Hi, the machine builders who buy our control boxes want a polishing arm that they can bolt into their own cells. So we need a six-axis collaborative arm with a camera in its hand, to find the workpiece, and a random-orbit polishing head that holds a steady pressure on curved parts. It works beside people without a fence, so a touch has to stop it. Plan for 1,000 a year. Reach is 900 mm. It carries 4 kg at the tool face, head included, anywhere in that reach and all shift long. Every joint does at least 180°/s, and it returns to a spot within 0.1 mm. Two people lift it into the cell, so keep it under 28 kg with the head. If the power fails or someone hits stop, it must hold its load and sag no more than 50 mm at the pad.

It has to fit what they already have: a 10 mm steel table with four M10 threads on a 150 mm circle, the ISO 9409-1-50-4-M6 tool face, 127 mm pads run on a 5 mm orbit, and a vacuum hose with a 35 mm end. Our box supplies 48 V, 220 W typical and 27 A at most, two stop lines, and a separate 30 V, 5 A outlet for the head. It has no compressed air. The shops are full of polishing dust with some splashing, so the arm itself should be IP54. A builder's fitter must be able to change one joint on site without cutting a cable.

Making it should cost us no more than about €9,000. We're a machining and assembly shop. We don't cut gears or wind motors, and any special tool has to pay for itself within two years.

---

**What the stretched arm asks of each joint**

I size for the arm level and straight with 4 kg at the tool face. I allow 8.4 kg for the upper arm with two drives, 3.7 for the forearm, 2 for each wrist link and 1 for the hand. The shoulder then carries 9.81 × (8.4 × 0.21 + 3.7 × 0.65 + 4 × 0.89 + 5 × 0.95) = 122 N m, and I take 124 with the cables. The elbow carries about 52 N m. With the load's centre 100 mm beyond the tool face, the first wrist joint carries at most 13 N m, the second 9 and the shoulder up to 128. The base joint and the last one mostly accelerate.

**Two joint sizes, three of each**

Six tailored joints would save some weight, but they would mean six sets of pieces at 1,000 a year. One size throughout fails both ways. Small joints give 54 N m at their peak, far under 124. Large ones weigh about 2.3 kg more each, and three of them in the wrist add 9.81 × 2.3 × (0.84 + 0.84 + 0.95) = 59 N m at the shoulder. That makes 183 against the 156 that a large joint gives.

So base, shoulder and elbow share a 120 mm joint, and the wrist shares a 90 mm one. Each joint piece is then needed at least 3,000 times a year.

**Torque and speed**

We can't cut gears, so I buy hollow strain wave reducers of 100 to 1, whose crossed roller bearings also carry the links. Frameless motors of 2.4 and 0.5 N m sit behind them. At 65% efficiency these give 156 and 32 N m. The large reducer bears the whole 156 at its peak, and the small one 54.

The elbow and wrist have ample torque: under 60 N m against 140, and 13 against 32. The shoulder has little to spare. The stretched arm has an inertia of about 10 kg m² (4.2 × 0.43² + 3.7 × 0.65² + 4 × 0.9² + 5 × 0.95²), so the 32 N m left over takes a second or more to reach full speed upward. A plain reducer of this size bears only 108 N m lasting, 16% short of the 128 above. A larger one would add weight and cost in three joints. I take this size in its high-torque version, which bears 140 N m lasting and costs more. All three large joints have it, so that one spare fits any of them. That is only 9% over the 128, so the links and drives must be weighed before I order it.

**Holding the load without a big magnet**

An ordinary spring brake needs a magnet that lifts its whole clamping force. At this radius 2.3 N m takes 117 N on two linings. I separate the two jobs. A four-tooth ratchet is always clamped between linings and slips at 2.3 N m, which is 230 N m at the joint or 1.8 times the largest load. A light ring with two blocks catches the teeth. Two springs lift it, and a 13 × 13 × 15 mm solenoid holds it clear on 0.9 W.

The price is free travel. A quarter turn of the motor is 0.9° at the joint. Over shoulder, elbow and first wrist joint, with the tool pointing outward, that adds up to 18 + 11 + 4 = 33 mm at the pad. Two teeth would double it, past the 50 mm allowed. Slip adds 18 × 128 / (230 − 128) = 23 mm at the shoulder and 5 at the other two, before gear friction, which makes 61. A clutch of 1.8 N m would slip 44 mm at the shoulder. One much over 2.3 would overload the reducer, which gets 230 / 0.65 = 354 N m and bears 369 for a moment. That is 4% on an assumed efficiency, so an upper limit for the clutch has to be set from slip tests at the joint. With each clutch at 85% of its torque, the least that the drive accepts at a start, the shoulder gives 18 + 18 × 128 / (196 − 128) = 52 mm, the elbow 15 and the wrist 6, 73 in all.

Eight teeth in the large joints would bring that to 26 + 8 + 6 = 40 mm. But at full speed the gap between two of them passes a block in 1.7 ms. In that time the springs' 1.8 N lifts the two rings and the plunger, about 30 g, by 0.5 × 1.8 / 0.03 × 0.0017² = 0.00009 m, or 0.09 mm, against 0.5 mm between four teeth. Eight might skip and let the arm fall. Lighter rings or stronger springs, with a solenoid to match, have to be worked out and tested first.

If the power fails while the stretched arm swings down at 180°/s, its 49 J and about 15 in the motor's rotor still take 64 / (230 − 128) = 0.63 rad to stop. The controller must slow such moves; by how much has to be worked out.

Each drive board makes its brake supply from one stop line and passes it through a switch that the other line holds on. Losing either line drops the brakes.

**Knowing where the pad is, and what it touches**

An encoder on the motor alone misses the reducer's wind-up, so a second ring turns with the output. Its 19 bits are 0.011 mm at 950 mm. Two readers face each other across it to cancel run-out.

Six joint torque sensors would feel contact best, but the cost aim rules them out, and I estimate contact from motor current. That is too coarse for polishing pressure, so a bought six-axis force sensor sits above the head.

**Links and the faces between them**

The upper arm narrows from 118 to 88 mm with a 4 mm wall at the waist. At the 354 N m of a slipping brake the stress there is 354,000 / (π × 42² × 4) = 16 MPa, so stiffness and castability set the wall. Just behind its mouths the arm is wider inside than at them, which suits a sand core better than a boring bar.

Axial flange screws would need a rim outside the joint. I use spigots of 107 and 79 mm with radial countersunk screws, twelve M4 or eight M3, under a rubber hoop. The countersinks sit 0.1 mm off the threads and pull each link onto its shoulder. A dowel in an open slot sets the angle.

**The polishing head**

With no air at the box, the head gets a 150 W motor on the 30 V outlet. At full power, 150 W at the shaft and 30 W of losses would ask 6 A. So its driver caps the input at 5 A, which leaves about 120 W at the shaft. Pad, hub and crank put 420 g mm off centre, which at 10,000 rpm is 0.00042 × 1047² = 460 N. One weight above the pad would cancel the force but leave a rocking couple. A counterweight of 600 g mm and a trim weight of 180 on the other side, above the motor, cancel both.

A fan on the spindle cools motor and driver through foam filters. A rubber lip on the shroud seals against the pad and stops it racing when lifted.

**How the pieces are made**

- Joint housings, at 3,000 a year per size, are drawn for a die, whose payback isn't worked out yet. They are A380 with 1.3° draft, and three slides form the cap, reducer and port sides.
- Base, upper arm, elbow and forearm, at 1,000 each, are sand cast in A356 and machined only where something fits or bolts on.
- Caps, bands, pod, shroud and duct are moulded ABS, drafted to leave the mould.
- Flanges, carriers and shafts are turned, which keeps their seats concentric. Brake plates and rings are laser cut.
- The head's body is milled. Its bores, pocket and air ways need cutting anyway, and I don't expect a die to pay back at this number.

**Cables that let a joint come off**

One continuous cable would have to be pulled out of the whole arm to change a joint. Instead a six-pole trunk and a camera line run in lengths from joint to joint, through tubes with 21.5 and 11.5 mm clear. The wrist's plug is 10.2 × 4.8 mm, 11.3 across its corners, so it passes with only 0.2 mm to spare. Both ends of each trunk are anchored ahead of their plugs.

The head, sensor and tool cables run outside. They must be dressed anew for whole turns of the wrist.

**Building and servicing it**

Each joint is built on the bench: reducer, motor, housing, brake, output flange, encoders, board. The arm then grows from the base up. As each joint goes on, its trunk and camera line are drawn through. Plugs, cable plates and caps close it. To change a joint, the fitter opens the caps, cuts the trunk's ties, unplugs it and the camera line, rolls back the hoops and takes out the radial screws at its two faces.

**Check against the brief**

The model below still has four teeth in its large ratchets. A catch quick enough for eight, and the slower moves, hold up its release.

- Reach 900 mm: met, 947 mm with the pad level with the base's foot.
- 4 kg all shift: not shown yet. At full stretch the masses above give 128 N m against 140 lasting, but the links and drives still have to be weighed, and the motor's heat tested.
- 180°/s: missed where the stretched arm swings down, as the controller must slow it there; the buyer has to be asked about that. Elsewhere met in the wrist, with 225. In the large joints 3,000 rpm gives just 180, with no margin: they need a test under load, and a faster winding if they fall short.
- 0.1 mm: to be tested.
- Under 28 kg: met, 23.75 kg with head and sensor.
- Holding the load: met, at least 196 N m against 128. Sag of 50 mm: missed, 61 to 73 mm from rest and far more at speed, as slip comes on top of the 33 mm.
- Stopping on touch, and steady pressure: to be tested.
- Table, tool face, pad, orbit and hose: met, with four M10 bolts on 150 mm, four M6 threads on 50, a 127 mm pad, a crank throw of 2.5 and a socket tapering from 35.2 to 33.8.
- 48 V and 27 A: met, as the controller caps the current. 220 W typical: to be tested. The head on 30 V and 5 A: met, as its driver caps the current at 5 A.
- IP54: to be tested. Each joint has a gap seal, a lip seal and foam under its cap. The head breathes through filters and is not sealed, so it needs its own trial in dust and splashes.
- Joint change without cutting a cable: met in the large joints, whose plug is 18.1 mm across its corners in 21.5 clear. In the wrist it is to be tested, as the plug has only 0.2 mm to spare in the tube.
- €9,000 and the tools' payback: not costed. Shared joints, current sensing and sand-cast links serve it. Bought parts, dies and moulds must be quoted before release.

Other weak spots: the trunk's life when twisted 270° in the last joint is untested and needs an endurance run. The dust way narrows to 10 mm before the hose, and must be widened if trials leave dust behind. The pad's edge cuts into the camera's view about 5° from the lens axis on the near side. Whether it still finds the workpiece isn't shown; if not, its bracket must be longer.

design.py (build123d, millimetres) builds the pieces and their assembly, and ends with product, the parts list, where each made piece names the folder of its shop programs. Its other words: bodies: what moves as one, the first standing still; joins: how the copies of a body hold; joints: a tree, each at 0 in the pose drawn; stops: copies that meet at the end of a range; couples: gears, screws, belts and cables; followers: pushed along until they touch; springs: their two ends; cables: drawn only; order: each copy with the way it comes from, and how far; show: about six seconds of the product at work; stands: false if it is held, hung or bolted down; mounted: what a wall, door or bench holds; yearly: how many are made in a year; spec: the ratings, loads, sizes and flows of such a product; drives: what moves each axis; tools: tool points with their payload; tolerances: datums, sizes and fits that matter, by piece. Part 1 of 4:

FILE: design.py
"""Six-axis collaborative arm, 900 mm reach, with a camera in its hand and a random-orbit polishing head."""

import math
from collections import namedtuple
from dataclasses import dataclass
from functools import cache

from build123d import *


# ---------------------------------------------------------------- axes
SHOULDER_Z, UPPER_ARM, STEP_BACK, FOREARM, HAND = 145.2, 429, 129.7, 411.5, 113.2
BASE_TURN = 35  # the way the cable entry faces
TABLE_Z = 10  # top of the steel table plate, which the base bolts go through
POSE = (25, 23, 109, -42, -90, 38)  # J1 to J6, from the arm standing straight up
LIMITS = (270, 180, 155, 180, 180, 270)
RATIO = 100

# ---------------------------------------------------------------- common sizes
PITCH = {2: 0.4, 3: 0.5, 4: 0.7, 6: 1, 8: 1, 10: 1.5, 12: 1, 16: 1.5}  # M8, M12 and M16 are the fine threads of sockets and glands
CLEAR = {2: 2.4, 3: 3.4, 4: 4.5, 6: 6.6, 10: 11}
LEAD = 0.4  # lead-in chamfer
PLAY = 0.02  # off the radius of a spigot
RIM_PLAY = 0.03  # off the radius of the wide spigots between links
RIM_DRAW = 0.1  # a socket's countersinks lie so much deeper than the spigot's threads, and draw it onto its shoulder
TIGHT = 0.005  # on the radius of a bearing's journal
SUNK = 0.14  # how far a countersunk head lies under the face
BOND = 0.025  # glue line
PRESS = 0.02  # off the diameter of a hole that holds a pin
HOOP_STRETCH, CUFF_STRETCH = 0.018, 0.055  # rubber sleeves are so much smaller than their seats
DIE_STOCK, DIE_DRAFT = 0.5, math.tan(math.radians(1.3))
HOOP_T, SHELL, LIP = 1.5, 3, 1.5
SEAM_DEPTH, LIP_PLAY, SEAL_GAP = 1.9, 0.3, 0.8  # the step in a seam, and the room round and under its lip: on the slant, 1 mm foam is squeezed by 30%
HOOP_SEAM, CAP_DISH = 0.3, 1  # depth of the fine groove round a hoop, and of a cap's middle under its rim
BOARD_T = 1.6
LANE, SWEEP = 2.6, 2  # trunk and camera line lie this far to each side of a tube's axis, and this far back before they bend out of it
CAMERA_LINE, CAMERA_PLUG, CLIP_T = 4.2, (15, 5, 7), 0.3  # its diameter; the coupler in each joint, whose halves pass a wrist's bush beside the trunk; the strip of its clip
STRAP, STRAP_BACK = (2.5, 1), 3.1  # width and thickness of a tie on the trunk, and its distance from the plug


@dataclass(eq=False)
class Joint:
    """One size of joint module. Its origin is where the port's axis crosses its own; z runs to the cap and x into the port. Round sizes are radii."""

    name: str
    r: float
    top: float
    offset: float  # to the axis of the housing that its output carries
    neck: float  # where the port's hoop begins
    hoop: float
    port: float
    blend: float
    band_low: tuple  # heights opposite the port and at the port
    band_high: tuple
    crown: float  # radius of the cap's edge
    socket: float
    m: int  # thread of the main screws
    rim_screws: int
    plate: float
    gear_flange: float
    gear_flange_t: float
    gear_bolts: float
    gear_body: float
    gear_depth: float
    gear_out: float
    gear_length: float
    gear_bore: float
    gear_shaft: float
    output: float
    output_bolts: float
    input: float
    input_bolts: float
    stator: float
    stack: float
    coil: float
    air_gap: float
    rotor_bore: float
    carrier: float
    journal: float
    bearing: float
    web: float
    brake: float  # added to the radii of the brake
    tube: float  # at its turned ends
    tube_stock: float
    tube_bearing: float
    board_post: float
    cap_post: int  # length of the cap's standoffs
    plate_post: int  # length of the cable plate's standoffs
    cap_screws: tuple
    lead_out: int  # where the motor's leads leave
    trunk: float  # diameter of the cable for power, bus and stop lines
    plug: tuple  # its connector, which passes through the cable tube: mated length, width, height
    wire: float  # diameter of a motor lead
    slip: float  # N m at which the ratchet slips

    def __post_init__(s):
        s.face = s.neck + s.hoop
        s.hoop_seat = s.port - HOOP_T + 0.5
        s.mate = s.face - s.offset
        s.skirt = s.mate + 0.5
        s.out_z = s.mate - s.hoop + s.plate
        s.seat = s.out_z + s.gear_out
        s.ring = (s.seat + 3, s.seat + 9.3)
        s.in_z = s.out_z - 1 + s.gear_length
        s.stack_z = s.in_z + 3
        s.ceiling = s.stack_z + s.stack + s.coil + 1
        s.deck = s.ceiling + 4
        s.shaft_end = s.deck + 12
        s.tube_bearing_z = s.shaft_end - 1.5 - TUBE_BEARING_W
        s.tube_bore = s.tube - 1.05
        s.encoder_z = s.deck + 19
        s.board_z = s.deck + DISC_T + BOARD_POST + BOARD_SHIM
        s.board_top = s.board_z + BOARD_T
        s.post = s.carrier + 3.5  # the cap's standoffs: the corners of their nuts pass the carrier by 0.3
        s.cap_seat = s.deck + DISC_T + s.cap_post
        s.boss = BOSS_R + s.brake
        s.guide = (s.stator - 1.2 + s.carrier) / 2  # the guide pins stand in the middle of the carrier's wall
        s.axle = s.guide + AXLE_BACK
        s.lining = s.journal + LINING_W
        s.clamp = round(1000 * s.slip / (LINING_FRICTION * (s.journal + s.lining)))  # newtons on the two linings
        s.drop = s.carrier + 4  # where the cables pass the motor
        s.bend = round(3.1 * s.trunk)
        s.camera_y = LANE - (s.plug[1] + CAMERA_PLUG[1]) / 2 - 1.1
        s.trunk_z = s.board_top + s.plate_post - s.trunk / 2
        s.ties = (SWEEP - s.bend - 1, s.tube + 1.7 + s.plug[0] + STRAP_BACK)  # x of the ties on the trunks from the tube and from the port
        s.brow = max(s.drop - s.bend, s.ties[1] - 0.9)  # where the cables turn down off the board


# ---------------------------------------------------------------- brake, with heights over the carrier's deck
DISC_T, RING_T, BEND_R = 1.52, 1.21, 1.2
DISC_R, DISC_SCREW_R, DISC_SCREWS = 34, 31.2, (30, 150, 210, 330)  # the board's standoffs stand just outside these screws
BOSS_R, BOSS_H = 23.5, 5  # the released blocks lie 0.3 over this boss, which keeps their ring from tipping
PIN_D, PIN_DEPTH, PINS, EYE_R = 3, 6.5, (90, 270), 3.4
ENGAGE_R, ENGAGE_T, ENGAGE_Z, ENGAGE_STROKE, ENGAGE_CLEAR = (25.2, 28.2), 1.9, BOSS_H + 0.3, 1.8, 0.6
BLOCK_R, BLOCK_W = 19.7, 5
RATCHET_R, RATCHET_Z, RATCHET_TEETH, TOOTH_W = 24.5, ENGAGE_Z + ENGAGE_T + ENGAGE_CLEAR, 4, 4
LINING_W, LINING_T, LINING_FRICTION, PLATE_T, SLIP_SHIM, SHAFT_FLAT = 4, 0.5, 0.4, 0.91, 0.3, 0.8
LININGS_Z = (RATCHET_Z - LINING_T, RATCHET_Z + DISC_T)
PLATES_Z = (LININGS_Z[0] - PLATE_T, LININGS_Z[1] + LINING_T)
LEVER_R, LEVER_Z = (28.7, 33.3), 10.7
AXLE_D, AXLE_BACK, AXLE_Z, EAR_W, EAR_X = 2.5, 5.1, 6.5, 5, 6.5  # the axle lies so far behind a guide pin
COLLAR_W, COLLAR_GAP = 2.8, 0.3  # the spacer's collar runs in the carrier's lip as a gap seal, and the lower friction plate flings off what passes it
SOLENOID, SOLENOID_Y, SOLENOID_Z, SOLENOID_STROKE, PLUNGER_R, COIL_R = (13, 13, 15), 31, 16, 3.4, 2.5, 5
SOLENOID_HOLES = ((-3, 3.5), (3, 10.5))  # across and up: the screws' tips pass beside the round coil

# ---------------------------------------------------------------- shaft, encoders and board
SHAFT_SCREWS, SHAFT_FLAT_TURN, HUB_SCREWS = range(15, 360, 60), 45, (115, 235)  # the hub's screws face the low side of the housing's rim
BEARING_W, TUBE_BEARING_W, WAVE_T, LIP_SEAL = 7, 4, 0.6, (5, 4)  # the seal's section, across and along the axis
ENCODER_T, HUB_WALL, HUB_LENGTH, HUB_SPIGOT, TUBE_FLAT = 1.5, 2.2, 4.4, 1, 0.25
BOARD_POST, BOARD_SHIM = 20, 0.5  # shims of 0.1 to 1 set the readers 0.5 over the motor's ring; the tube's end puts the output's ring level with it
MOTOR_PLUG, SIGNAL_PLUG, PHASE_PITCH = (15, 11.5, 5.2), (8, 5.4, 3.6), 3.8  # mated length, width, height; the signal plug is 6.3 across its corners, and passes an M8 x 1 thread
TRUNK_POLES = (1, 0.21, -0.34, -0.64, -0.94, -1.24)  # across the socket, as shares of the first: 48 V, ground, stop A, the bus pair, stop B

LARGE = Joint("Large", r=60, top=68, offset=146, neck=61.5, hoop=9, port=58.5, blend=14, band_low=(-8, 60.5), band_high=(10, 63.5), crown=4,
              cap_screws=(45, 135, 225, 315),
              socket=53.5, m=4, rim_screws=12, plate=7,
              gear_flange=57.5, gear_flange_t=9, gear_bolts=51, gear_body=45, gear_depth=27.5, gear_out=21, gear_length=55.5, gear_bore=14.5, gear_shaft=17.5,  # size 25
              output=38, output_bolts=28.5, input=21, input_bolts=18.5,
              stator=42.5, stack=23, coil=5.5, air_gap=31.5, rotor_bore=25.5,
              carrier=47.5, journal=22.5, bearing=29, web=3, brake=12, tube=12.5, tube_stock=25.4 / 2, tube_bearing=16, slip=2.3,
              board_post=51.6, cap_post=42, plate_post=6, lead_out=245, trunk=5.5, plug=(17, 17, 6.5), wire=2.4)
SMALL = Joint("Small", r=45, top=60, offset=106, neck=48, hoop=7, port=44, blend=10, band_low=(0, 47), band_high=(14, 50), crown=4,
              cap_screws=(60, 180, 300),
              socket=39.5, m=3, rim_screws=8, plate=4,
              gear_flange=42, gear_flange_t=7, gear_bolts=37, gear_body=32, gear_depth=28.5, gear_out=20, gear_length=56.5, gear_bore=9.5, gear_shaft=12,  # size 17
              output=27, output_bolts=20, input=16, input_bolts=12.75,
              stator=30, stack=10, coil=4.5, air_gap=21.5, rotor_bore=16.5,
              carrier=34, journal=15, bearing=21, web=2, brake=0, tube=7.5, tube_stock=15.875 / 2, tube_bearing=10.5, slip=0.45,
              board_post=37.5, cap_post=28, plate_post=5, lead_out=230, trunk=4.2, plug=(15, 10.2, 5.2), wire=1.6)
SIZES = (LARGE, LARGE, LARGE, SMALL, SMALL, SMALL)

# ---------------------------------------------------------------- base and links
BASE_R, BASE_RIM, BASE_WAIST, BASE_WALL = 88, 9, 72, 6
BASE_TOP = SHOULDER_Z + LARGE.mate
BASE_BOLT_R, BASE_BOLTS, SCALLOP, BASE_PAD, PAD_STOCK = 75, (45, 135, 225, 315), 13, 10, 1.8
ENTRY_X, ENTRY_Z, ENTRY_W, ENTRY_H, ENTRY_SCREW, ENTRY_PLATE_T = 86, 16, 50, 24, 18, 4.76
SCALLOP_FLARE = 20  # each side of a scallop opens outward by this angle
BASE_RECESS, BASE_SCREW_R, EARTH_AT = 3.5, 62, Pos(-10, -22)  # for the cover in the foot
CLAMP_AT, CLAMP_POST, CLAMP_REACH, CLAMP_BAND = Pos(22, 11.6), 8, 8, (8, 1)  # the trunk's P-clip on the cover: its standoff, how far it reaches, and its band
CLAMP_Z = BASE_RECESS + CLAMP_POST
GLAND_THREAD, BASE_PLUG_R, BASE_PLUG_X = 12, 9.5, (60, 38)  # the connector behind the gland, with the x of its seam and its back; it comes out with the entry plate
UPPER_LENGTH, UPPER_WAIST, LINK_WALL = UPPER_ARM - 2 * LARGE.face, 44, 4
ELBOW_NECK, ELBOW_TOP = 61, STEP_BACK + LARGE.mate
ELBOW_ROWS = [(0, 59, 52), (15, 58.5, 53), (30, 56, 51.5), (45, 52.5, 48), (60, 49, 44.5), (75, 46, 41), (90, 44.5, 38)]  # angle round the bend, outer and inner radius
FORE_LENGTH, FORE_WAIST = FOREARM - ELBOW_NECK - SMALL.hoop - SMALL.face, 38

# ---------------------------------------------------------------- hand, with z from the tool flange's face and x to the camera
HAND_TOP, HAND_FOOT, LIGHT_Z, LIGHT_R, LIGHT_WAYS = HAND + SMALL.mate, 14, 7, 41, [22.5 + 45 * k for k in range(8)]
LAMP_R, PIPE_D, PIPE_Z = 27, 4, 11.5  # a light pipe leads from under each group of lamps to the ring
LIGHT_TOP = HAND_FOOT - 0.2  # the gap is filled with clear silicone
FLANGE_R, FLANGE_BOLT_R, FLANGE_RECESS, RECESS_DEPTH, FLANGE_BOLTS = 31.5, 25, 15.75, 6.5, (45, 135, 225, 315)  # ISO 9409-1-50-4-M6
FLANGE_FLOOR, HAND_BORE, HAND_SCREW_R, HAND_POST_R, HAND_POST = 11.5, 32, 36, 20, 6
TOOL_TAP_DEPTH, TOOL_PIN_DEPTH = 9, 7.5  # the tool's holes are blind, so that the hand stays sealed
FLOOR_SEAT_D, FLOOR_SEAT_Z = 7, 9  # seats in the floor, for the standoffs and under the light pipes
HAND_BOARD_R, HAND_BOARD_Z, POWER_PIN = 30.5, FLOOR_SEAT_Z + HAND_POST, (3.8, 1.1)  # the trunk's power pins: the first one's place across, and their hole
HAND_FITTING_Z, HAND_SOCKETS, HAND_BUTTON = 37, (160, 250, 290), 70
HAND_PLUG_R, HAND_PLUG_TURNS, HAND_POSTS = 20, (155, 245, 295, 70), (112, 200, 335)
POD_PLUGS = ((26, 3.3), (26, -3.3), (HAND_PLUG_R, 0))  # one for each key switch and one for the pod's button
HAND_PLATE_Z = HAND_BOARD_Z + BOARD_T + BOARD_POST  # the cable plate stands over the first two posts
HAND_FLAT, BRACKET_T, BRACKET_WEB, BRACKET_W, BRACKET_SCREW, POD_WAY, POD_WAY_Z = 43, 5, 2, 37.5, (8, 29), 13, 43
CAMERA_X, CAMERA, CAMERA_SCREW = 75, 29, 10
POD, POD_CORNER, POD_CROWN, POD_TOP, POD_FOOT, POD_WALL = (58, 70), 27, 21, 64, -52, 2.5
POD_NECK_W, POD_NECK_TOP, POD_POST_Y, POD_POSTS, WINDOW = 44, 54, 20, (35, 60), 14
KEYS, KEYS_Z, KEYS_Y = (30, 13), 35, 32.5
POD_STEP, POD_STEP_X = 0.8, CAMERA_X - 4  # the cup's side steps in toward the hand

# ---------------------------------------------------------------- polishing head, with z from the tool flange's face and x to the dust port
HEAD_TURN = 90
ADAPTER_R, ADAPTER_T = 31, 9
TOOL_PIN_SLOT = (7, 6 + 2 * PLAY)  # radial: the pin clocks the adapter and leaves the centring to its spigot, and the sensor keeps the pin in
SENSOR_R, SENSOR_Z, SENSOR_SCREWS = 36, (-20, -29, -50), (20, 160, 200, 340)
COUPLING_R, COUPLING_H, COUPLING_SCREWS = 25, 8, (50, 180, 310)  # unevenly spaced, so that the head fits one way round
COUPLING_SEAM_Z, COUPLING_LATCH, COUPLING_KEYHOLE = -40.5, (15, 7), 135
SENSOR_BOX, SENSOR_BOX_END, SENSOR_BOX_LID, SENSOR_BOX_SCREWS = (29, 4), 55, 4.5, (16, 18)  # the terminal box: width and corner, reach, its lid and the pitches of its screws
SENSOR_PANEL, SENSOR_PANEL_TURN = (18, 4), 135
HEAD_R, HEAD_TOP, HEAD_FOOT, FOOT_BEAD, LID_SCREW_R = 35, -53, -112, 1, 30
BOX_END, BOX_Y, BOX_ARC, BOX_FLOOR, BOX_KNEE, BOX_TOE = 87, (-19, 17.5), 173, -103, 45, -96
BOX_POCKET, BOX_WALL, BOX_SCREWS, DRIVER_SCREWS = (39, 83, -94, -65), 4, ((44, -59.5), (64, -61), (44, -98.5)), ((47, -79.5), (75, -79.5))
BOX_COVER_T = 3.04
RIB_GROOVES, RIB_R, RIB_LIFT, RIB_SPAN = (-13, -7, -1, 5, 11), 3.175 / 2, 0.3, (1.5, 19.5)
VENTS, VENT, VENT_Z, VENT_SIDES = (-13, 0, 13), (9, 5), -108, (90, 180, 270)
BODY_GROOVES, BODY_GROOVE, GROOVE_CUTTER = ((-69, 70, 290), (-90, 70, 150), (-90, 210, 290)), (5, 0.8), 25  # height, and the angles between which each runs
HEAD_SOCKET_Z, HEAD_BUTTON = -73, (55, -86)
SPINDLE_MOTOR, SPINDLE_STACK_Z = dict(stator=25, stack=14, coil=4, air_gap=17.5, rotor_bore=13), -80
TOP_BEARING_Z, LOW_BEARING_Z, PAD_BEARING_Z, CHAMBER = -57, -93, -130, (28, -95)
# The pad's drag turns with the crank, and puts 139 and 83 N on the two bearings: it circles on their outer rings, which are pressed in, and stands still on the inner ones, which slide.
SEAT_PRESS = (0.016, 0.02)  # off the diameters of the upper and the lower seat, within N7; 0.008 and 0.01 are left in the warm head
# The fan draws about 1.1 l/s through two filters under the box, over the driver, through the lead way and down four flutes round the stator, and blows it out of the vents.
# With 30 W lost in motor and driver, air and skin take 1.05 W/K, and the head runs about 29 K over the room.
FAN_R, FAN_DISC, FAN_HUB, FAN_EYE, FAN_T, FAN_TOP, FAN_BLADES = 27, 25.5, 10.4, 15, 1.5, CHAMBER[1] - 1, 12
FLUTES, FLUTE_D, FLUTE_FLOOR, AIR_SLOT, AIR_SLOT_R = (0, 90, 180, 270), 15, -91, (14, 7), 21.2
INLETS, INLET, FILTER_T = ((59.5, -9.5), (59.5, 9.5)), (19, 8), 4
LEAD_WAY, SOCKET_THREAD = 14, (16, 8)  # the motor's plug, 12.5 across its corners, passes the first, and the supply's, 11.3, the second
PAD_BEARING_W = 12  # two rows, as the pad pulls to one side below it
# The pad's bearing is likewise pressed into its hub only, and so keeps its clearance; the crank screw clamps its inner ring against the shoulder.
CRANK_PIN_R, CRANK_PIN_LIMITS = 5 - TIGHT, [-0.016, 0]  # a sliding fit, and the limits on its diameter
# Pad, hub and crank put 420 g mm off centre. The counterweight sets 600 against it, and the trim weight over the motor 180 with it, so that force and couple both cancel.
WEIGHT_R, WEIGHT_T, WEIGHT_SEAT, FAN_SEAT = (13, 27.2), 6.35, 8, 8.4
TRIM_R, TRIM_T, TRIM_SEAT, TRIM_Z, TRIM_PIN_X = (11, 23.1), 3.04, 7.5, -61, 10
WEIGHT_TOP = VENT_Z + WEIGHT_T / 2
THROW, PAD_R, PAD_Z, PAD_SCREW_R = 2.5, 63.5, (-130, -132, -141, -142), 17
SHROUD_R, SHROUD_FOOT, SHROUD_WALL, SHROUD_SCREW_R, SHROUD_SCREWS = 50, -127.5, 2.2, 31.5, (45, 135, 225, 315)
PAD_LIP_R, PAD_LIP_T, PAD_LIP_PRESS = 43, 0.9, 0.3  # the pad brake's lip runs outside the dust holes, and is drawn so far into the pad's back
DUCT_RISE, DUCT_START, DUCT_LENGTH, DUCT_R, DUCT_WALL, DUCT_WINDOW = 17, 4, 70, (8, 11), 2, (5.5, -120)
DUCT = Pos(45, 0, -120.8) * Rot(0, 90 - DUCT_RISE, 0)
DUCT_FOOT, DUCT_FOOT_DRAFT, DUCT_SCREW_Y = (12, 34, 4.8), 0.6, 13.7  # the pad that is screwed under the box
DUCT_SEAT = Pos(BOX_END, 0, BOX_TOE) * Rot(0, 180 - math.degrees(math.atan2(BOX_TOE - BOX_FLOOR, BOX_END - BOX_KNEE)), 0) * Pos(10, 0, 0)
CUFF_X, CUFF_R, CUFF_Z, CUFF_NECK = (106, 124, 152), (17, 20), -101.5, 13
CUFF_GRIP, DUCT_BEAD, HOSE_R = 20, 0.8, (16.9, 17.6)  # length of its seat on the duct, the bead there, and the taper for a 35 mm hose end

UP = (Align.CENTER, Align.CENTER, Align.MIN)
DOWN = (Align.CENTER, Align.CENTER, Align.MAX)
CUT = Mode.SUBTRACT


# ---------------------------------------------------------------- features
Holes = namedtuple("Holes", "label kind d depth places blind pointed", defaults=[False, True])  # kind: drill, flat, tap, ream or sink; z of a place points out of the work; pointed: ends in the drill's cone
Tab = namedtuple("Tab", "x y heading width way reach round")  # bent from a flat at x, y; way: 1 up, -1 down; reach: past the bend


def spaced(n, start=0):
    return [start + 360 * k / n for k in range(n)]


def axial(r, z, angles, way=1):
    """Places on a circle that look up or down."""
    return [Rot(0, 0, a) * Pos(r, 0, z) * Rot(90 - 90 * way, 0, 0) for a in angles]


def radial(r, z, angles):
    """Places on a circle that look outward."""
    return [Rot(0, 0, a) * Pos(r, 0, z) * Rot(0, 90, 0) for a in angles]


def turned(points, mode=Mode.ADD, at=Location(), rounds=()):
    """Revolves an outline of (radius, z) about the z of a place; rounds: (corner's number, radius)."""
    with BuildSketch(Plane(at * Plane.XZ.location)) as outline:
        with BuildLine():
            Polyline(*points, close=True)
        make_face()
        for corner, radius in rounds:
            fillet(outline.vertices().sort_by_distance((*points[corner], 0))[0], radius)
    return revolve(outline.sketch, at.z_axis, mode=mode)


def sleeve(inner, outer, z0, z1, mode=Mode.ADD, at=Location()):
    return turned([(inner, z0), (outer, z0), (outer, z1), (inner, z1)], mode, at)


def pilot(h):
    """Diameter and full depth of the drill that goes first."""
    if h.kind == "tap":
        return round(h.d - PITCH[h.d], 1), h.depth + (3 if h.pointed else 1.5) * PITCH[h.d]
    if h.kind == "ream":
        return round(h.d - (0.2 if h.d < 13 else 0.5), 1), h.depth + 1
    return h.d, h.depth


def drilled(patterns):
    for h in patterns:
        first, deep = pilot(h)
        outline = [(0, 0), (h.d / 2, 0), (h.d / 2, -h.depth), (0, -h.depth)]
        if h.blind:
            outline[3:] = [(first / 2, -h.depth), (first / 2, -deep)] * (deep > h.depth) + [(0, -deep - 0.3 * first * h.pointed)]
        if h.kind == "sink":
            outline[:2] = [(0, 0.1), (h.d + 0.2, 0.1), (h.d / 2, -h.d / 2 - 0.1)]
        tool = turned(outline, Mode.PRIVATE)
        with Locations(*h.places):
            add(tool, mode=CUT)


def bent(tabs, t):
    """Adds tabs to a flat that lies between z = 0 and t."""
    for tab in tabs:
        root = Pos(tab.x, tab.y, t / 2) * Rot(0, 0, tab.heading) * Rot(90 - 90 * tab.way, 0, 0) * Pos(0, 0, t / 2 + BEND_R)
        with BuildSketch(Plane(root * Plane.XZ.location)) as knee:
            Circle(BEND_R + t)
            Circle(BEND_R, mode=CUT)
            Rectangle(BEND_R + t, BEND_R + t, align=(Align.MIN, Align.MAX), mode=Mode.INTERSECT)
        extrude(knee.sketch, tab.width / 2, both=True)
        with BuildSketch(Plane(root * Plane.YZ.offset(BEND_R).location)) as leg:
            straight = tab.reach - tab.round * tab.width / 2
            Rectangle(tab.width, straight, align=(Align.CENTER, Align.MIN))
            if tab.round:
                with Locations((0, straight)):
                    Circle(tab.width / 2)
                Rectangle(2 * tab.width, tab.width, align=(Align.CENTER, Align.MAX), mode=CUT)
        extrude(leg.sketch, t)


# ---------------------------------------------------------------- the face between two links: a spigot in a socket, countersunk screws and a dowel in a slot, under a hoop
def port_of(x):
    """The face of a socket that opens toward +x; its z points out of the socket."""
    return Plane((x, 0, 0), x_dir=(0, 0, 1), z_dir=(1, 0, 0)).location


def rim_places(s, r, deeper=0):
    return radial(r, -s.hoop / 2 - deeper, spaced(s.rim_screws, 180 / s.rim_screws))


def dowel_place(s, r):
    return radial(r, -s.hoop / 2, [90])


def moved(at, places):
    return [at * p for p in places]


def socket_holes(s, at):
    return [Holes("rim screws", "sink", s.m + 0.2, s.hoop_seat - s.socket + 0.5, moved(at, rim_places(s, s.hoop_seat, RIM_DRAW)))]


def spigot_holes(s, at, blind):
    return [Holes("rim screws", "tap", s.m, (1.9 if blind else 2.25) * s.m, moved(at, rim_places(s, s.socket)), blind),
            Holes("dowel", "ream", s.m - PRESS, (1.5 if blind else 2.25) * s.m + 0.2, moved(at, dowel_place(s, s.socket)), blind)]


def dowel_slot(s):
    """Width and depth. It is open to the socket's face, so that the dowel stays in its spigot when the links are parted."""
    return s.m + 2 * PLAY, s.hoop - 1.5


def cut_dowel_slot(s, at):
    width, depth = dowel_slot(s)
    with Locations(at * Pos(0, (s.socket + s.hoop_seat) / 2)):
        Box(width, s.hoop_seat - s.socket + 1, depth, align=DOWN, mode=CUT)


def cut_socket(s, at):
    """Machines the face, the bore and the hoop's seat."""
    deep, wide = s.hoop + 0.5, s.hoop_seat + 15
    turned([(0, -deep), (s.socket, -deep), (s.socket, -LEAD), (s.socket + LEAD, 0), (s.hoop_seat, 0), (s.hoop_seat, -s.hoop), (wide, -s.hoop), (wide, 3), (0, 3)], CUT, at)
    cut_dowel_slot(s, at)
    drilled(socket_holes(s, at))


def hoop_outline(s):
    inner, outer = round(s.hoop_seat * (1 - HOOP_STRETCH), 1), s.hoop_seat + HOOP_T
    seam = [(outer - HOOP_SEAM * (k == 0), k * HOOP_SEAM - s.hoop / 2) for k in (-1, 0, 1)]
    return [(inner, -s.hoop), (outer - LEAD, -s.hoop), (outer, LEAD - s.hoop), *seam, (outer, -LEAD), (outer - LEAD, 0), (inner, 0)]


def hoop(s):
    with BuildPart() as part:
        turned(hoop_outline(s))
    return part.part


# ---------------------------------------------------------------- housing, band and cap
def slant(s, heights, lift=0):
    far, near = heights
    return Plane((0, 0, (far + near) / 2 + lift), x_dir=(0, 1, 0), z_dir=(far - near, 0, 2 * s.r))


def step_above(s, heights, lip=False):
    """All that lies over a slanted seam, which steps down inside to take a lip and its seal."""
    with BuildPart() as part:
        sleeve(0, s.r + 3.2, -30, s.top + 30)
        split(bisect_by=slant(s, heights))
        with BuildPart():
            sleeve(0, s.r - 1.3 - lip * LIP_PLAY, -30, s.top + 30)
            split(bisect_by=slant(s, heights, lip * SEAL_GAP - SEAM_DEPTH))
    return part.part


@cache
def housing_skin(s):
    with BuildPart() as part:
        with Locations(Pos(0, 0, -100) * Rot(0, 0, 180)):
            Cylinder(s.r, 200, align=UP)
        with Locations(port_of(0)):
            Cylinder(s.port, 100, align=UP)
        fillet([e for e in part.edges() if e.geom_type not in (GeomType.CIRCLE, GeomType.LINE)], s.blend)
        split(bisect_by=Plane.YZ.offset(s.neck + DIE_STOCK), keep=Keep.BOTTOM)
        split(bisect_by=Plane.XY.offset(s.skirt - DIE_STOCK))
        split(bisect_by=slant(s, s.band_low), keep=Keep.BOTTOM)
    return part.part


@cache
def housing_rooms(s):
    """What the three slides of the die leave hollow: from the cap, from the reducer and from the port."""
    low, high, wall = s.skirt - DIE_STOCK, s.band_low[1], s.r - 2.5
    with BuildPart() as cap_side:
        turned([(0, s.ring[1]), (wall - (high - s.ring[1]) * DIE_DRAFT, s.ring[1]), (wall, high), (0, high)], rounds=[(1, 1.5)])
    with BuildPart() as gear_side:
        bore, seat = s.gear_flange - 0.2, s.ring[0] - DIE_STOCK
        turned([(0, low), (bore, low), (bore - 0.8, seat), (s.carrier - 0.4, seat), (s.carrier - 0.9, s.ring[1]), (0, s.ring[1])], rounds=[(2, 1)])
    with BuildPart() as port_side:
        mouth = s.socket - 0.4
        turned([(0, 0), (mouth - s.face * DIE_DRAFT, 0), (mouth, s.face + DIE_STOCK), (0, s.face + DIE_STOCK)], at=port_of(0))
        sleeve(0, s.r - 0.1, low, s.ring[1], CUT, Rot(0, 0, 180))
        fillet([e for e in port_side.edges() if e.geom_type == GeomType.BSPLINE and e.center().Z < s.ring[1] - 0.5], 1)
    return cap_side.part, gear_side.part, port_side.part


def port_stock(s):
    return [(0, s.neck), (s.hoop_seat + 0.8, s.neck), (s.hoop_seat + 0.4, s.face + DIE_STOCK), (0, s.face + DIE_STOCK)]


@cache
def housing_casting(s):
    with BuildPart() as part:
        add(housing_skin(s))
        turned(port_stock(s), at=port_of(0))
        for room in (*housing_rooms(s), step_above(s, s.band_low)):
            add(room, mode=CUT)
    return part.part


def gear_bolts(s, z):
    return axial(s.gear_bolts, z, spaced(12, 15), -1)


def housing_holes(s):
    return [Holes("reducer screws", "tap", s.m, s.ring[1] - s.ring[0] + 0.2, gear_bolts(s, s.ring[0]))]


def housing(s):
    with BuildPart() as part:
        add(housing_casting(s))
        bore = s.gear_flange + 0.2
        turned([(0, s.skirt - 2), (s.r + 1, s.skirt - 2), (s.r + 1, s.skirt), (bore + 0.6, s.skirt), (bore, s.skirt + 0.6), (bore, s.ring[0]),
                (s.carrier + LEAD, s.ring[0]), (s.carrier, s.ring[0] + LEAD), (s.carrier, s.ring[1] + 1), (0, s.ring[1] + 1)], CUT)
        cut_socket(s, port_of(s.face))
        drilled(housing_holes(s))
    return part.part


def shell_r(s, z):
    """The outside of band and cap, which leans in for draft."""
    return s.r + 0.5 - (z - s.band_low[0]) * 0.013


def band(s):
    low, high = s.band_low[0] - 5, s.top
    with BuildPart() as part:
        turned([(shell_r(s, low) - SHELL, low), (shell_r(s, low), low), (shell_r(s, high), high), (shell_r(s, high) - SHELL, high)])
        add(step_above(s, s.band_low, True), mode=Mode.INTERSECT)
        add(step_above(s, s.band_high), mode=CUT)
    return part.part


def cap_form(s, inset):
    """The cap as a solid: a flat middle, a raised and rounded rim, and a notch for each screw."""
    low, top, floor = s.band_low[0] - 5, s.top - inset, s.cap_seat + 1.8 * (1 - inset / SHELL)
    with BuildPart() as part:
        turned([(0, low), (shell_r(s, low) - inset, low), (shell_r(s, top) - inset, top - 1.2), (s.r - 9, top), (s.r - 13, top - CAP_DISH), (0, top - CAP_DISH)],
               rounds=[(2, s.crown - inset), (3, 8 - inset), (4, 4 + inset)])
        with BuildSketch(Plane.XY.offset(floor)):
            with PolarLocations(s.post + 8, len(s.cap_screws), s.cap_screws[0]):
                SlotCenterToCenter(16, 7.2 + 1.3 * inset)
        extrude(amount=15, taper=-2, mode=CUT)
    return part.part


def cap_holes(s):
    return [Holes("cap screws", "drill", CLEAR[3], 1.8, axial(s.post, s.cap_seat + 1.8, s.cap_screws))]


def cap(s):
    with BuildPart() as part:
        add(cap_form(s, 0))
        add(cap_form(s, SHELL), mode=CUT)
        add(step_above(s, s.band_high, True), mode=Mode.INTERSECT)
        drilled(cap_holes(s))
    return part.part


# ---------------------------------------------------------------- turned pieces of a joint
def flange_outline(s):
    """Its rim runs 0.4 inside the housing's skirt as a gap seal, and its cup holds the lip seal."""
    foot, floor, spigot, rim, cup = s.mate - s.hoop, s.mate + 1, s.socket - RIM_PLAY, s.gear_flange - 0.2, s.gear_body + LIP_SEAL[0]
    top = floor + LIP_SEAL[1]
    return [(s.tube_bore, foot - 3), (s.tube + 4, foot - 3), (s.tube + 4, foot), (spigot - LEAD, foot), (spigot, foot + LEAD), (spigot, s.mate), (rim, s.mate),
            (rim, top - LEAD), (rim - LEAD, top), (cup + LEAD, top), (cup, top - LEAD), (cup, floor), (s.gear_body + 0.5, floor), (s.gear_body + 0.5, s.out_z + 2.5),
            (s.output + LEAD, s.out_z + 2.5), (s.output + PLAY, s.out_z + 2.5 - LEAD), (s.output + PLAY, s.out_z), (s.gear_shaft + 1, s.out_z),
            (s.gear_shaft + 1, s.out_z - 1.6), (s.tube + BOND + LEAD, s.out_z - 1.6), (s.tube + BOND, s.out_z - 2), (s.tube + BOND, foot - 2), (s.tube_bore, foot - 2)]


def output_bolts(s, z):
    return axial(s.output_bolts, z, spaced(12), -1)


def flange_holes(s):
    return [Holes("output screws", "drill", CLEAR[s.m], s.plate, output_bolts(s, s.mate - s.hoop)), *spigot_holes(s, Pos(0, 0, s.mate), True)]


def output_flange(s):
    with BuildPart() as part:
        turned(flange_outline(s))
        drilled(flange_holes(s))
    return part.part


def tube_outline(s):
    """Turned at the foot for the flange, and at the head for its bearing and the encoder's hub, which seats on its end."""
    z0, z1, z2, z3, journal = s.mate - s.hoop - 2, s.out_z, s.tube_bearing_z - 1, s.encoder_z, s.tube - TIGHT
    return [(s.tube_bore, z0), (s.tube - 0.3, z0), (s.tube, z0 + 0.3), (s.tube, z1), (s.tube_stock, z1 + 1), (s.tube_stock, z2 - 1), (journal, z2), (journal, z3 - 0.3),
            (journal - 0.3, z3), (s.tube_bore, z3)]


def tube_flats(s):
    """Distance from the axis and floor of the two flats under the hub's screws, on which it fits one way round.
    The screws go in with thread lock at 0.03 N m: 75 N each, which the thin wall bears, and which holds the hub against 0.5 N m."""
    return s.tube - TUBE_FLAT, s.encoder_z - HUB_LENGTH + 0.6


def cable_tube(s):
    with BuildPart() as part:
        turned(tube_outline(s))
        with Locations(*axial(*tube_flats(s), HUB_SCREWS)):
            Box(1, s.tube, HUB_LENGTH, align=(Align.MIN, Align.CENTER, Align.MIN), mode=CUT)
    return part.part


def hub_outline(s):
    """Its inner shoulder sits on the tube's end, and the encoder's ring on its outer one."""
    z, bore, outer, spigot = s.encoder_z, s.tube + 0.01, s.tube + HUB_WALL, s.tube + HUB_SPIGOT - BOND
    foot, top = z - HUB_LENGTH, z + ENCODER_T
    return [(bore + 0.3, foot), (outer, foot), (outer, z), (spigot, z), (spigot, top - 0.3), (spigot - 0.3, top), (s.tube_bore, top), (s.tube_bore, z), (bore, z), (bore, foot + 0.3)]


def hub_holes(s):
    return [Holes("set screws", "tap", 2, HUB_WALL + 0.2, hub_screws(s, s.tube + HUB_WALL))]


def encoder_hub(s):
    with BuildPart() as part:
        turned(hub_outline(s))
        drilled(hub_holes(s))
    return part.part


def carrier_outline(s):
    mouth, step, shoulder, lip, outer = s.gear_body + PLAY, s.seat + s.gear_depth + 1, s.stack_z + s.stack, s.ceiling + BEARING_W + WAVE_T, s.carrier - PLAY
    throat = s.journal + COLLAR_W + COLLAR_GAP
    return [(mouth + LEAD, s.seat), (s.gear_flange - 0.3, s.seat), (s.gear_flange - 0.3, s.ring[0]), (outer, s.ring[0]), (outer, s.deck - LEAD), (outer - LEAD, s.deck),
            (s.boss, s.deck), (s.boss, s.deck + BOSS_H - LEAD), (s.boss - LEAD, s.deck + BOSS_H), (throat, s.deck + BOSS_H), (throat, lip), (s.bearing + 0.01, lip),
            (s.bearing + 0.01, s.ceiling + LEAD), (s.bearing + LEAD, s.ceiling), (s.stator - 1.2, s.ceiling), (s.stator - 1.2, shoulder), (s.stator + BOND, shoulder),
            (s.stator + BOND, step + 1), (s.stator + 1, step), (mouth, step), (mouth, s.seat + LEAD)]


def carrier_holes(s):
    return [Holes("reducer screws", "drill", s.m + 0.3, 3, gear_bolts(s, s.seat)),
            Holes("brake screws", "tap", 3, 5.5, axial(DISC_SCREW_R + s.brake, s.deck, DISC_SCREWS), True),
            Holes("guide pins", "ream", PIN_D - PRESS, PIN_DEPTH, axial(s.guide, s.deck, PINS), True)]


def lead_notch(s):
    """Radius of the notch's round end, its width and its floor."""
    return s.stator - 0.5, 8, s.stack_z + s.stack + 0.7


def motor_carrier(s):
    with BuildPart() as part:
        turned(carrier_outline(s))
        start, width, floor = lead_notch(s)
        with BuildSketch(Plane.XY.offset(floor)):
            with PolarLocations(start + 5, 1, s.lead_out):
                SlotCenterToCenter(10, width)
        extrude(amount=s.deck - floor, mode=CUT)
        drilled(carrier_holes(s))
    return part.part


def shaft_outline(s):
    foot, socket, collar, hub, journal, free = s.in_z - 4, s.input + 0.01, s.rotor_bore + 2, s.rotor_bore - 0.015, s.journal + TIGHT, s.journal - 0.05
    seat = s.tube_bearing - TIGHT
    return [(socket + LEAD, foot), (collar, foot), (collar, s.stack_z - 2), (hub, s.stack_z - 2), (hub, s.ceiling - 1.5), (s.journal + 1.2, s.ceiling),
            (journal, s.ceiling), (journal, s.ceiling + BEARING_W), (free, s.ceiling + BEARING_W + 0.5), (free, s.shaft_end - LEAD), (free - LEAD, s.shaft_end),
            (seat + 0.3, s.shaft_end), (seat, s.shaft_end - 0.3), (seat, s.tube_bearing_z), (s.gear_bore, s.tube_bearing_z), (s.gear_bore, s.in_z), (socket, s.in_z), (socket, foot + LEAD)]


def shaft_bolts(s, z):
    return axial(s.input_bolts, z, SHAFT_SCREWS)


def shaft_holes(s):
    return [Holes("shaft screws", "drill", 3.2, s.shaft_end - s.in_z, shaft_bolts(s, s.shaft_end))]


def shaft_flats(s):
    """Distance from the axis and floor of the two flats that drive the friction plates."""
    return s.journal - SHAFT_FLAT, s.deck + PLATES_Z[0] - 0.5


def rotor_shaft(s):
    with BuildPart() as part:
        turned(shaft_outline(s))
        across, floor = shaft_flats(s)
        with Locations(*axial(across, floor, spaced(2, SHAFT_FLAT_TURN))):
            Box(2, s.journal, s.shaft_end - floor, align=(Align.MIN, Align.CENTER, Align.MIN), mode=CUT)
        drilled(shaft_holes(s))
    return part.part


def spacer_outline(s):
    z0, z1 = s.ceiling + BEARING_W, s.deck + PLATES_Z[0]
    return [(s.journal + 0.3, z0), (s.journal + 1.5, z0), (s.journal + 1.5, z0 + 1), (s.journal + COLLAR_W, z0 + 1), (s.journal + COLLAR_W, z1), (s.journal, z1), (s.journal, z0 + 0.3)]


def ratchet_spacer(s):
    with BuildPart() as part:
        turned(spacer_outline(s))
    return part.part


def preload_outline(s):
    z, spigot, outer, well = s.shaft_end, s.tube_bearing - PLAY, s.journal + 7, s.journal + 1
    return [(spigot - 1, z - 1.5), (spigot - 0.3, z - 1.5), (spigot, z - 1.2), (spigot, z), (outer, z), (outer, s.encoder_z), (well + 1 - BOND, s.encoder_z),
            (well + 1 - BOND, s.encoder_z + 1), (well, s.encoder_z + 1), (well, z + s.web), (spigot - 1, z + s.web)]


def hub_screws(s, r):
    return radial(r, s.encoder_z - HUB_LENGTH / 2, HUB_SCREWS)


def preload_holes(s):
    return [Holes("shaft screws", "drill", 3.2, s.web, shaft_bolts(s, s.shaft_end + s.web)),
            Holes("ways to the encoder's screws", "drill", 2.6, 6.5, hub_screws(s, s.journal + 7))]


def preload_ring(s):
    with BuildPart() as part:
        turned(preload_outline(s))
        drilled(preload_holes(s))
    return part.part


# ---------------------------------------------------------------- brake, drawn released
def corners_on(flat, r):
    return [v for v in flat.vertices() if abs(math.hypot(v.X, v.Y) - r) < 0.01 and abs(v.Y) > 0.01]


def ratchet_flat(s):
    with BuildSketch() as flat:
        with PolarLocations(0, RATCHET_TEETH, 180 / RATCHET_TEETH):
            Rectangle(s.carrier, TOOTH_W, align=(Align.MIN, Align.CENTER))
        Circle(RATCHET_R + s.brake, mode=Mode.INTERSECT)
        Circle(s.lining)
        fillet(corners_on(flat, s.lining), 0.6 + s.brake / 5)
        Circle(s.journal + 0.1, mode=CUT)
    return flat.sketch


def ratchet(s):
    with BuildPart() as part:
        extrude(ratchet_flat(s), DISC_T)
    return part.part


def friction_flat(s):
    with BuildSketch() as bore:
        Circle(s.journal + 0.05)
        Rectangle(2 * shaft_flats(s)[0] + 0.2, 2 * s.lining, rotation=SHAFT_FLAT_TURN, mode=Mode.INTERSECT)
    with BuildSketch() as flat:
        Circle(s.lining)
        add(bore.sketch, mode=CUT)
    return flat.sketch


def friction_plate(s):
    with BuildPart() as part:
        extrude(friction_flat(s), PLATE_T)
    return part.part


def hinged_ring(s, outer, tail):
    """A ring with two flats, and a tail that carries the hinge's ears."""
    Circle(outer + s.brake)
    Rectangle(4 * outer, 2 * (s.axle - EAR_W / 2 - 1.5), mode=Mode.INTERSECT)
    with Locations((0, -s.axle - EAR_W / 2)):
        Rectangle(2 * tail, 10, align=(Align.CENTER, Align.MIN))


def disc_tabs(s):
    knee = DISC_T + BEND_R
    return [*(Tab(side * (EAR_X - BEND_R), -s.axle, 90 - 90 * side, EAR_W, 1, AXLE_Z + EAR_W / 2 - knee, True) for side in (1, -1)),
            Tab(0, SOLENOID_Y + s.brake + SOLENOID[1] / 2 - BEND_R, 90, SOLENOID[0] - 1, 1, SOLENOID_Z + SOLENOID[2] - 1.5 - knee, False)]


def cap_posts(s, z, way=1):
    return axial(s.post, z, s.cap_screws, way)


def board_posts(s, z, way=1):
    """The board has standoffs of its own, so that a hand on the cap does not move the encoders' readers."""
    return axial(s.board_post, z, DISC_SCREWS, way)


def disc_flat(s):
    ear, _, upright = disc_tabs(s)
    with BuildSketch() as flat:
        hinged_ring(s, DISC_R, ear.x)
        Rectangle(upright.width, upright.y, align=(Align.CENTER, Align.MIN))
        with Locations(*axial(s.post - 4.3, 0, s.cap_screws), *axial(s.board_post - 4.3, 0, DISC_SCREWS)):
            SlotCenterToCenter(6, 10)
        Circle(s.boss + 0.15, mode=CUT)
        with Locations(*axial(DISC_SCREW_R + s.brake, 0, DISC_SCREWS), *cap_posts(s, 0), *board_posts(s, 0)):
            Circle(1.6, mode=CUT)
        with Locations(*axial(s.guide, 0, PINS)):
            Circle(PIN_D / 2 + 0.1, mode=CUT)
    return flat.sketch


def axle_holes(s, kind, d, x, z):
    return Holes("axle", kind, d, 2 * x, [Pos(x, -s.axle, z) * Rot(0, 90, 0)])


SOLENOID_THREADS = [Holes("", "tap", 2, 1.4, [Pos(x, SOLENOID[1] / 2, z) * Rot(-90, 0, 0) for x, z in SOLENOID_HOLES])]


def solenoid_screws(s):
    return moved(Pos(0, SOLENOID_Y + s.brake + DISC_T, SOLENOID_Z), SOLENOID_THREADS[0].places)


def disc_holes(s):
    return [axle_holes(s, "ream", AXLE_D - PRESS, EAR_X + DISC_T, AXLE_Z), Holes("solenoid screws", "drill", CLEAR[2], DISC_T, solenoid_screws(s))]


def brake_disc(s):
    with BuildPart() as part:
        extrude(disc_flat(s), DISC_T)
        bent(disc_tabs(s), DISC_T)
        drilled(disc_holes(s))
    return part.part


# The engaging ring is the catch's spring: its two blocks lie a quarter turn from its two eyes, so that a blow bends it oval.
# At full speed the ratchet brings 0.31 J (0.15 in the wrist): each block gives 1.2 mm (0.5) at 270 N (320), with 740 MPa (620) in the ring and 700 (820) in the pins.
def engaging_flat(s):
    inner, outer = (r + s.brake for r in ENGAGE_R)
    with BuildSketch() as flat:
        Circle(outer)
        SlotCenterToCenter(2 * s.guide, 2 * EYE_R, rotation=PINS[0])
        Circle(inner, mode=CUT)
        with PolarLocations(BLOCK_R + s.brake, 2):
            Rectangle(ENGAGE_R[0] - BLOCK_R + 1, BLOCK_W, align=(Align.MIN, Align.CENTER))
        fillet(corners_on(flat, inner), 0.6)
        fillet(corners_on(flat, outer), 2)
        with Locations(*axial(s.guide, 0, PINS)):
            Circle(PIN_D / 2 + 0.15, mode=CUT)
    return flat.sketch


def engaging_ring(s):
    with BuildPart() as part:
        extrude(engaging_flat(s), ENGAGE_T)
    return part.part


def lever_tabs(s):
    """The ears of its hinge, and the two lugs, which press the engaging ring right behind its blocks."""
    return [*(Tab(side * (EAR_X - 0.2 - RING_T - BEND_R), -s.axle, 90 - 90 * side, EAR_W, -1, LEVER_Z - BEND_R - AXLE_Z + EAR_W / 2, True) for side in (1, -1)),
            *(Tab(side * (LEVER_R[0] + s.brake - 0.2), 0, 90 + 90 * side, 4, -1, LEVER_Z - BEND_R - ENGAGE_Z - ENGAGE_T, True) for side in (1, -1))]


def lever_flat(s):
    ear, _, lug, _ = lever_tabs(s)
    with BuildSketch() as flat:
        hinged_ring(s, LEVER_R[1], ear.x)
        with Locations((0, SOLENOID_Y + s.brake)):
            RectangleRounded(8, 9, 2)
        Circle(LEVER_R[0] + s.brake, mode=CUT)
        with PolarLocations(lug.x + 1, 2):
            Rectangle(2, lug.width)
    return flat.sketch


def lever_holes(s):
    return [axle_holes(s, "drill", AXLE_D + 0.15, EAR_X - 0.2, AXLE_Z - LEVER_Z)]


def lever_ring(s):
    with BuildPart() as part:
        extrude(lever_flat(s), RING_T)
        bent(lever_tabs(s), RING_T)
        drilled(lever_holes(s))
    return part.part


# ---------------------------------------------------------------- base
def scallop(r):
    """Round behind its bolt, and opening toward +x."""
    sin, cos = math.sin(math.radians(SCALLOP_FLARE)), math.cos(math.radians(SCALLOP_FLARE))
    (x0, y0), (x1, y1) = ((run * cos - r * sin, run * sin + r * cos) for run in (0, 30))
    with BuildSketch() as plan:
        with BuildLine():
            ThreePointArc((x0, y0), (-r, 0), (x0, -y0))
            Polyline((x0, -y0), (x1, -y1), (x1, y1), (x0, y0))
        make_face()
    return plan.sketch

def base_form(inset, foot):
    """The flared base as a solid, with scallops for its bolts and a boss for the cable entry."""
    neck, rim = BASE_TOP - LARGE.hoop, BASE_R - inset
    top, plan = LARGE.socket - 1.5 if inset else LARGE.r - 0.5, scallop(SCALLOP + 0.9 * inset)
    with BuildPart() as part:
        with BuildSketch(Plane.XZ.rotated((0, 0, 180))) as outline:
            with BuildLine():
                ThreePointArc((rim - 0.4, BASE_RIM), (BASE_WAIST - 1.1 * inset, (BASE_RIM + neck) / 2), (top, neck))
                Polyline((top, neck), (top - 0.4, BASE_TOP - foot), (0, BASE_TOP - foot), (0, foot), (rim - 0.4 * foot / BASE_RIM, foot), (rim - 0.4, BASE_RIM))
            make_face()
            fillet(outline.vertices().sort_by_distance((rim, BASE_RIM, 0))[0], 6)
        revolve(axis=Axis.Z)
        floor = foot - 3 if inset else BASE_PAD + PAD_STOCK
        with BuildPart(mode=CUT) as scallops:
            with BuildSketch(Plane.XY.offset(floor)):
                with PolarLocations(BASE_BOLT_R + 1, len(BASE_BOLTS), BASE_BOLTS[0]):
                    add(plan)
            extrude(amount=neck - floor, taper=-2)
            fillet(scallops.edges().group_by(Axis.Z)[0], 2.5)
        with BuildPart() as boss:
            with BuildSketch(Plane.XY.offset(-5)):
                with Locations((ENTRY_X - 15, 0)):
                    RectangleRounded(35 - 2.5 * inset, ENTRY_W + 10 - 3.5 * inset, 4)
            extrude(amount=ENTRY_Z + ENTRY_H / 2 + 8 - 0.8 * inset, taper=2)
            fillet(boss.faces().sort_by(Axis.Z)[-1].edges(), 2.5)
            split(bisect_by=Plane.XY.offset(foot))
    return part.part


def entry_place(x, y=0):
    return Pos(x, y, ENTRY_Z) * Rot(0, 90, 0)


def base_holes():
    return [Holes("bolt seats", "flat", 18, PAD_STOCK + 0.5, axial(BASE_BOLT_R, BASE_PAD + PAD_STOCK + 0.5, BASE_BOLTS)),
            Holes("bolts", "drill", CLEAR[10], BASE_PAD, axial(BASE_BOLT_R, 0, BASE_BOLTS, -1)),
            Holes("locating pins", "ream", 6, 6, axial(BASE_BOLT_R + 6, 0, (BASE_BOLTS[0] + 7, BASE_BOLTS[2] + 7), -1), True),
            Holes("cover screws", "tap", 3, 5.3, axial(BASE_SCREW_R, BASE_RECESS, BASE_BOLTS, -1), True),
            Holes("cable way", "drill", 2 * BASE_PLUG_R + 1, 11, [entry_place(ENTRY_X)]),
            Holes("plate screws", "tap", 3, 12, [entry_place(ENTRY_X, y) for y in (-ENTRY_SCREW, ENTRY_SCREW)], True)]


def base_cover_flat(play=0.4):
    """A disc that leaves the bolts' pads free."""
    with BuildSketch() as flat:
        Circle(BASE_R - 6.5)
        with PolarLocations(BASE_BOLT_R + 11, len(BASE_BOLTS), BASE_BOLTS[0]):
            SlotCenterToCenter(10, 2 * (SCALLOP + 5.5), mode=CUT)
        offset(amount=3.5 - play)
    return flat.sketch


def make_base_cover():
    with BuildPart() as part:
        extrude(base_cover_blank(), DISC_T)
    return part.part


def base_cover_blank():
    with BuildSketch() as flat:
        add(base_cover_flat())
        with Locations(*axial(BASE_SCREW_R, 0, BASE_BOLTS), EARTH_AT, CLAMP_AT):
            Circle(CLEAR[3] / 2, mode=CUT)
    return flat.sketch


def make_base():
    with BuildPart() as part:
        add(base_form(0, 0))
        add(base_form(BASE_WALL, -2), mode=CUT)
        with Locations((ENTRY_X, 0, 0)):
            Box(10, 2 * ENTRY_W, 100, align=(Align.MIN, Align.CENTER, Align.CENTER), mode=CUT)
        cut_socket(LARGE, Pos(0, 0, BASE_TOP))
        sleeve(0, LARGE.socket, BASE_TOP - 2 * LARGE.hoop, BASE_TOP, CUT)
        extrude(base_cover_flat(0), BASE_RECESS, mode=CUT)
        drilled(base_holes())
    return part.part


def entry_flat():
    with BuildSketch() as flat:
        SlotOverall(ENTRY_W, ENTRY_H, rotation=90)
        with Locations((0, ENTRY_SCREW), (0, -ENTRY_SCREW)):
            Circle(1.8, mode=CUT)
    return flat.sketch


ENTRY_HOLES = [Holes("gland", "tap", 16, ENTRY_PLATE_T, [Pos(0, 0, ENTRY_PLATE_T)])]


def make_entry_plate():
    with BuildPart() as part:
        extrude(entry_flat(), ENTRY_PLATE_T)
        drilled(ENTRY_HOLES)
    return part.part


# ---------------------------------------------------------------- upper arm, elbow and forearm
def link_ends(length):
    return Location(), Pos(0, 0, length) * Rot(180, 0, 0)


def waisted(end, waist, z0, z1, rest):
    """Revolves a hollow arc from z0 to z1, closed through further points."""
    with BuildSketch(Plane.XZ) as outline:
        with BuildLine():
            ThreePointArc((end, z0), (waist, (z0 + z1) / 2), (end, z1))
            Polyline((end, z1), *[(r, z0 + z1 - z) for r, z in rest], *rest[::-1], (end, z0))
        make_face()
    return revolve(outline.sketch, Axis.Z, mode=Mode.PRIVATE)


def link_core(s, length, waist, past):
    bore = s.socket - 2 * s.m
    return waisted(s.port - LINK_WALL - 0.15 * (s.port - waist), waist - LINK_WALL, 12, length - 12, [(bore, 3), (bore, -s.hoop - past), (0, -s.hoop - past)])


def link_holes(s, length, turn):
    near, far = link_ends(length)
    return spigot_holes(s, near, False) + spigot_holes(s, far * Rot(0, 0, turn), False)


def spigot_outline(s):
    return [(s.socket - RIM_PLAY, 0), (s.socket - RIM_PLAY, LEAD - s.hoop), (s.socket - RIM_PLAY - LEAD, -s.hoop)]


def link(s, length, waist, turn):
    with BuildPart() as part:
        add(waisted(s.port + 0.5, waist, 0, length, [*spigot_outline(s), (0, -s.hoop)]))
        add(link_core(s, length, waist, 1), mode=CUT)
        drilled(link_holes(s, length, turn))
    return part.part


UPPER_LINK, FORE_LINK = (LARGE, UPPER_LENGTH, UPPER_WAIST, 0), (SMALL, FORE_LENGTH, FORE_WAIST, 180)
ELBOW_SOCKETS = ((LARGE, Pos(0, 0, ELBOW_TOP)), (SMALL, port_of(ELBOW_NECK + SMALL.hoop)))


def make_upper_arm():
    return link(*UPPER_LINK)


def make_forearm():
    return link(*FORE_LINK)


def elbow_form(inside):
    """Round sections that fan out from the inner corner of the bend."""
    corner = Pos(ELBOW_NECK, 0, ELBOW_TOP - LARGE.hoop)
    first, last = ELBOW_NECK - ELBOW_ROWS[0][1], ELBOW_TOP - LARGE.hoop - ELBOW_ROWS[-1][1]
    sections = []
    for angle, outer, inner in ELBOW_ROWS:
        section = Wire([Edge.make_circle(inner if inside else outer, start_angle=a, end_angle=a + 120) for a in spaced(3)])
        sections.append(corner * Rot(0, -angle, 0) * Pos(-outer - first - (last - first) * angle / 90, 0, 0) * section)
    return Solid.make_loft(sections)


def make_elbow():
    with BuildPart() as part:
        add(elbow_form(False))
        add(elbow_form(True), mode=CUT)
        for s, at in ELBOW_SOCKETS:
            sleeve(s.socket - 1, s.hoop_seat, -s.hoop, 0, at=at)
            cut_socket(s, at)
    return part.part


# ---------------------------------------------------------------- hand
def hand_outline():
    s, neck = SMALL, HAND_TOP - SMALL.hoop
    return [(LIGHT_R + LEAD, HAND_FOOT), (s.r - LEAD, HAND_FOOT), (s.r, HAND_FOOT + LEAD), (s.r, neck - LEAD), (s.r - LEAD, neck), (s.hoop_seat, neck), (s.hoop_seat, HAND_TOP),
            (s.socket + LEAD, HAND_TOP), (s.socket, HAND_TOP - LEAD), (s.socket, neck - 0.5), (s.socket - 1.5, neck - 0.5), (s.socket - 1.5, HAND_FOOT + 9), (HAND_BORE, HAND_FOOT + 9),
            (HAND_BORE, HAND_FOOT + 2), (LIGHT_R, HAND_FOOT + 2), (LIGHT_R, HAND_FOOT + LEAD)]


def bracket_screws(x):
    return [Pos(x, side * BRACKET_SCREW[0], BRACKET_SCREW[1]) * Rot(0, 90, 0) for side in (1, -1)]


def fitting_holes(angles):
    return [Holes("fitting's seat", "flat", 13, 1, radial(SMALL.r, HAND_FITTING_Z, angles)), Holes("fitting", "tap", 8, 7, radial(SMALL.r - 1, HAND_FITTING_Z, angles))]


def hand_holes():
    return [Holes("flange screws", "tap", 3, 7, axial(HAND_SCREW_R, HAND_FOOT + 2, spaced(6), -1)),
            Holes("bracket screws", "tap", 4, 7, bracket_screws(HAND_FLAT)),
            Holes("camera way", "drill", POD_WAY, 7, [POD_WAY_AT]),
            *socket_holes(SMALL, Pos(0, 0, HAND_TOP))]


BRACKET_TOP, HAND_FLAT_TOP, POD_WAY_AT = BRACKET_SCREW[1] + 5, POD_WAY_Z + 8, radial(HAND_FLAT, POD_WAY_Z, [0])[0]


def make_hand_body():
    with BuildPart() as part:
        turned(hand_outline())
        with Locations((HAND_FLAT, 0, HAND_FLAT_TOP)):
            Box(5, 40, 50, align=(Align.MIN, Align.CENTER, Align.MAX), mode=CUT)
        cut_dowel_slot(SMALL, Pos(0, 0, HAND_TOP))
        drilled(hand_holes() + fitting_holes((*HAND_SOCKETS, HAND_BUTTON)))
    return part.part


def tool_flange_outline():
    wall, top = LIGHT_R - PLAY, HAND_FOOT + 2
    return [(0, RECESS_DEPTH), (FLANGE_RECESS, RECESS_DEPTH), (FLANGE_RECESS, LEAD), (FLANGE_RECESS + LEAD, 0), (FLANGE_R - LEAD, 0), (FLANGE_R, LEAD), (FLANGE_R, 3), (LIGHT_R - 1, 3), (LIGHT_R + 2, 6),
            (LIGHT_R + 2, LIGHT_Z), (wall, LIGHT_Z), (wall, top - LEAD), (wall - LEAD, top), (HAND_BORE, top), (HAND_BORE, FLANGE_FLOOR), (0, FLANGE_FLOOR)]


def tool_flange_holes():
    return [Holes("tool screws", "tap", 6, TOOL_TAP_DEPTH, axial(FLANGE_BOLT_R, 0, FLANGE_BOLTS, -1), True, pointed=False),
            Holes("tool pin", "ream", 6, TOOL_PIN_DEPTH, axial(FLANGE_BOLT_R, 0, [HEAD_TURN], -1), True),
            Holes("screw heads", "flat", 6.5, 3.5, axial(HAND_SCREW_R, 3, spaced(6), -1)),
            Holes("flange screws", "drill", CLEAR[3], HAND_FOOT - 4.5, axial(HAND_SCREW_R, 6.5, spaced(6), -1)),
            Holes("standoffs", "tap", 3, FLOOR_SEAT_Z, axial(HAND_POST_R, 0, HAND_POSTS, -1)),
            Holes("seats", "flat", FLOOR_SEAT_D, FLANGE_FLOOR - FLOOR_SEAT_Z, axial(HAND_POST_R, FLANGE_FLOOR, HAND_POSTS) + axial(LAMP_R + 1, FLANGE_FLOOR, LIGHT_WAYS)),
            Holes("light ways", "drill", PIPE_D + 0.1, LIGHT_R - HAND_BORE + 2, radial(LIGHT_R, PIPE_Z, LIGHT_WAYS))]


def make_tool_flange():
    with BuildPart() as part:
        turned(tool_flange_outline())
        drilled(tool_flange_holes())
    return part.part
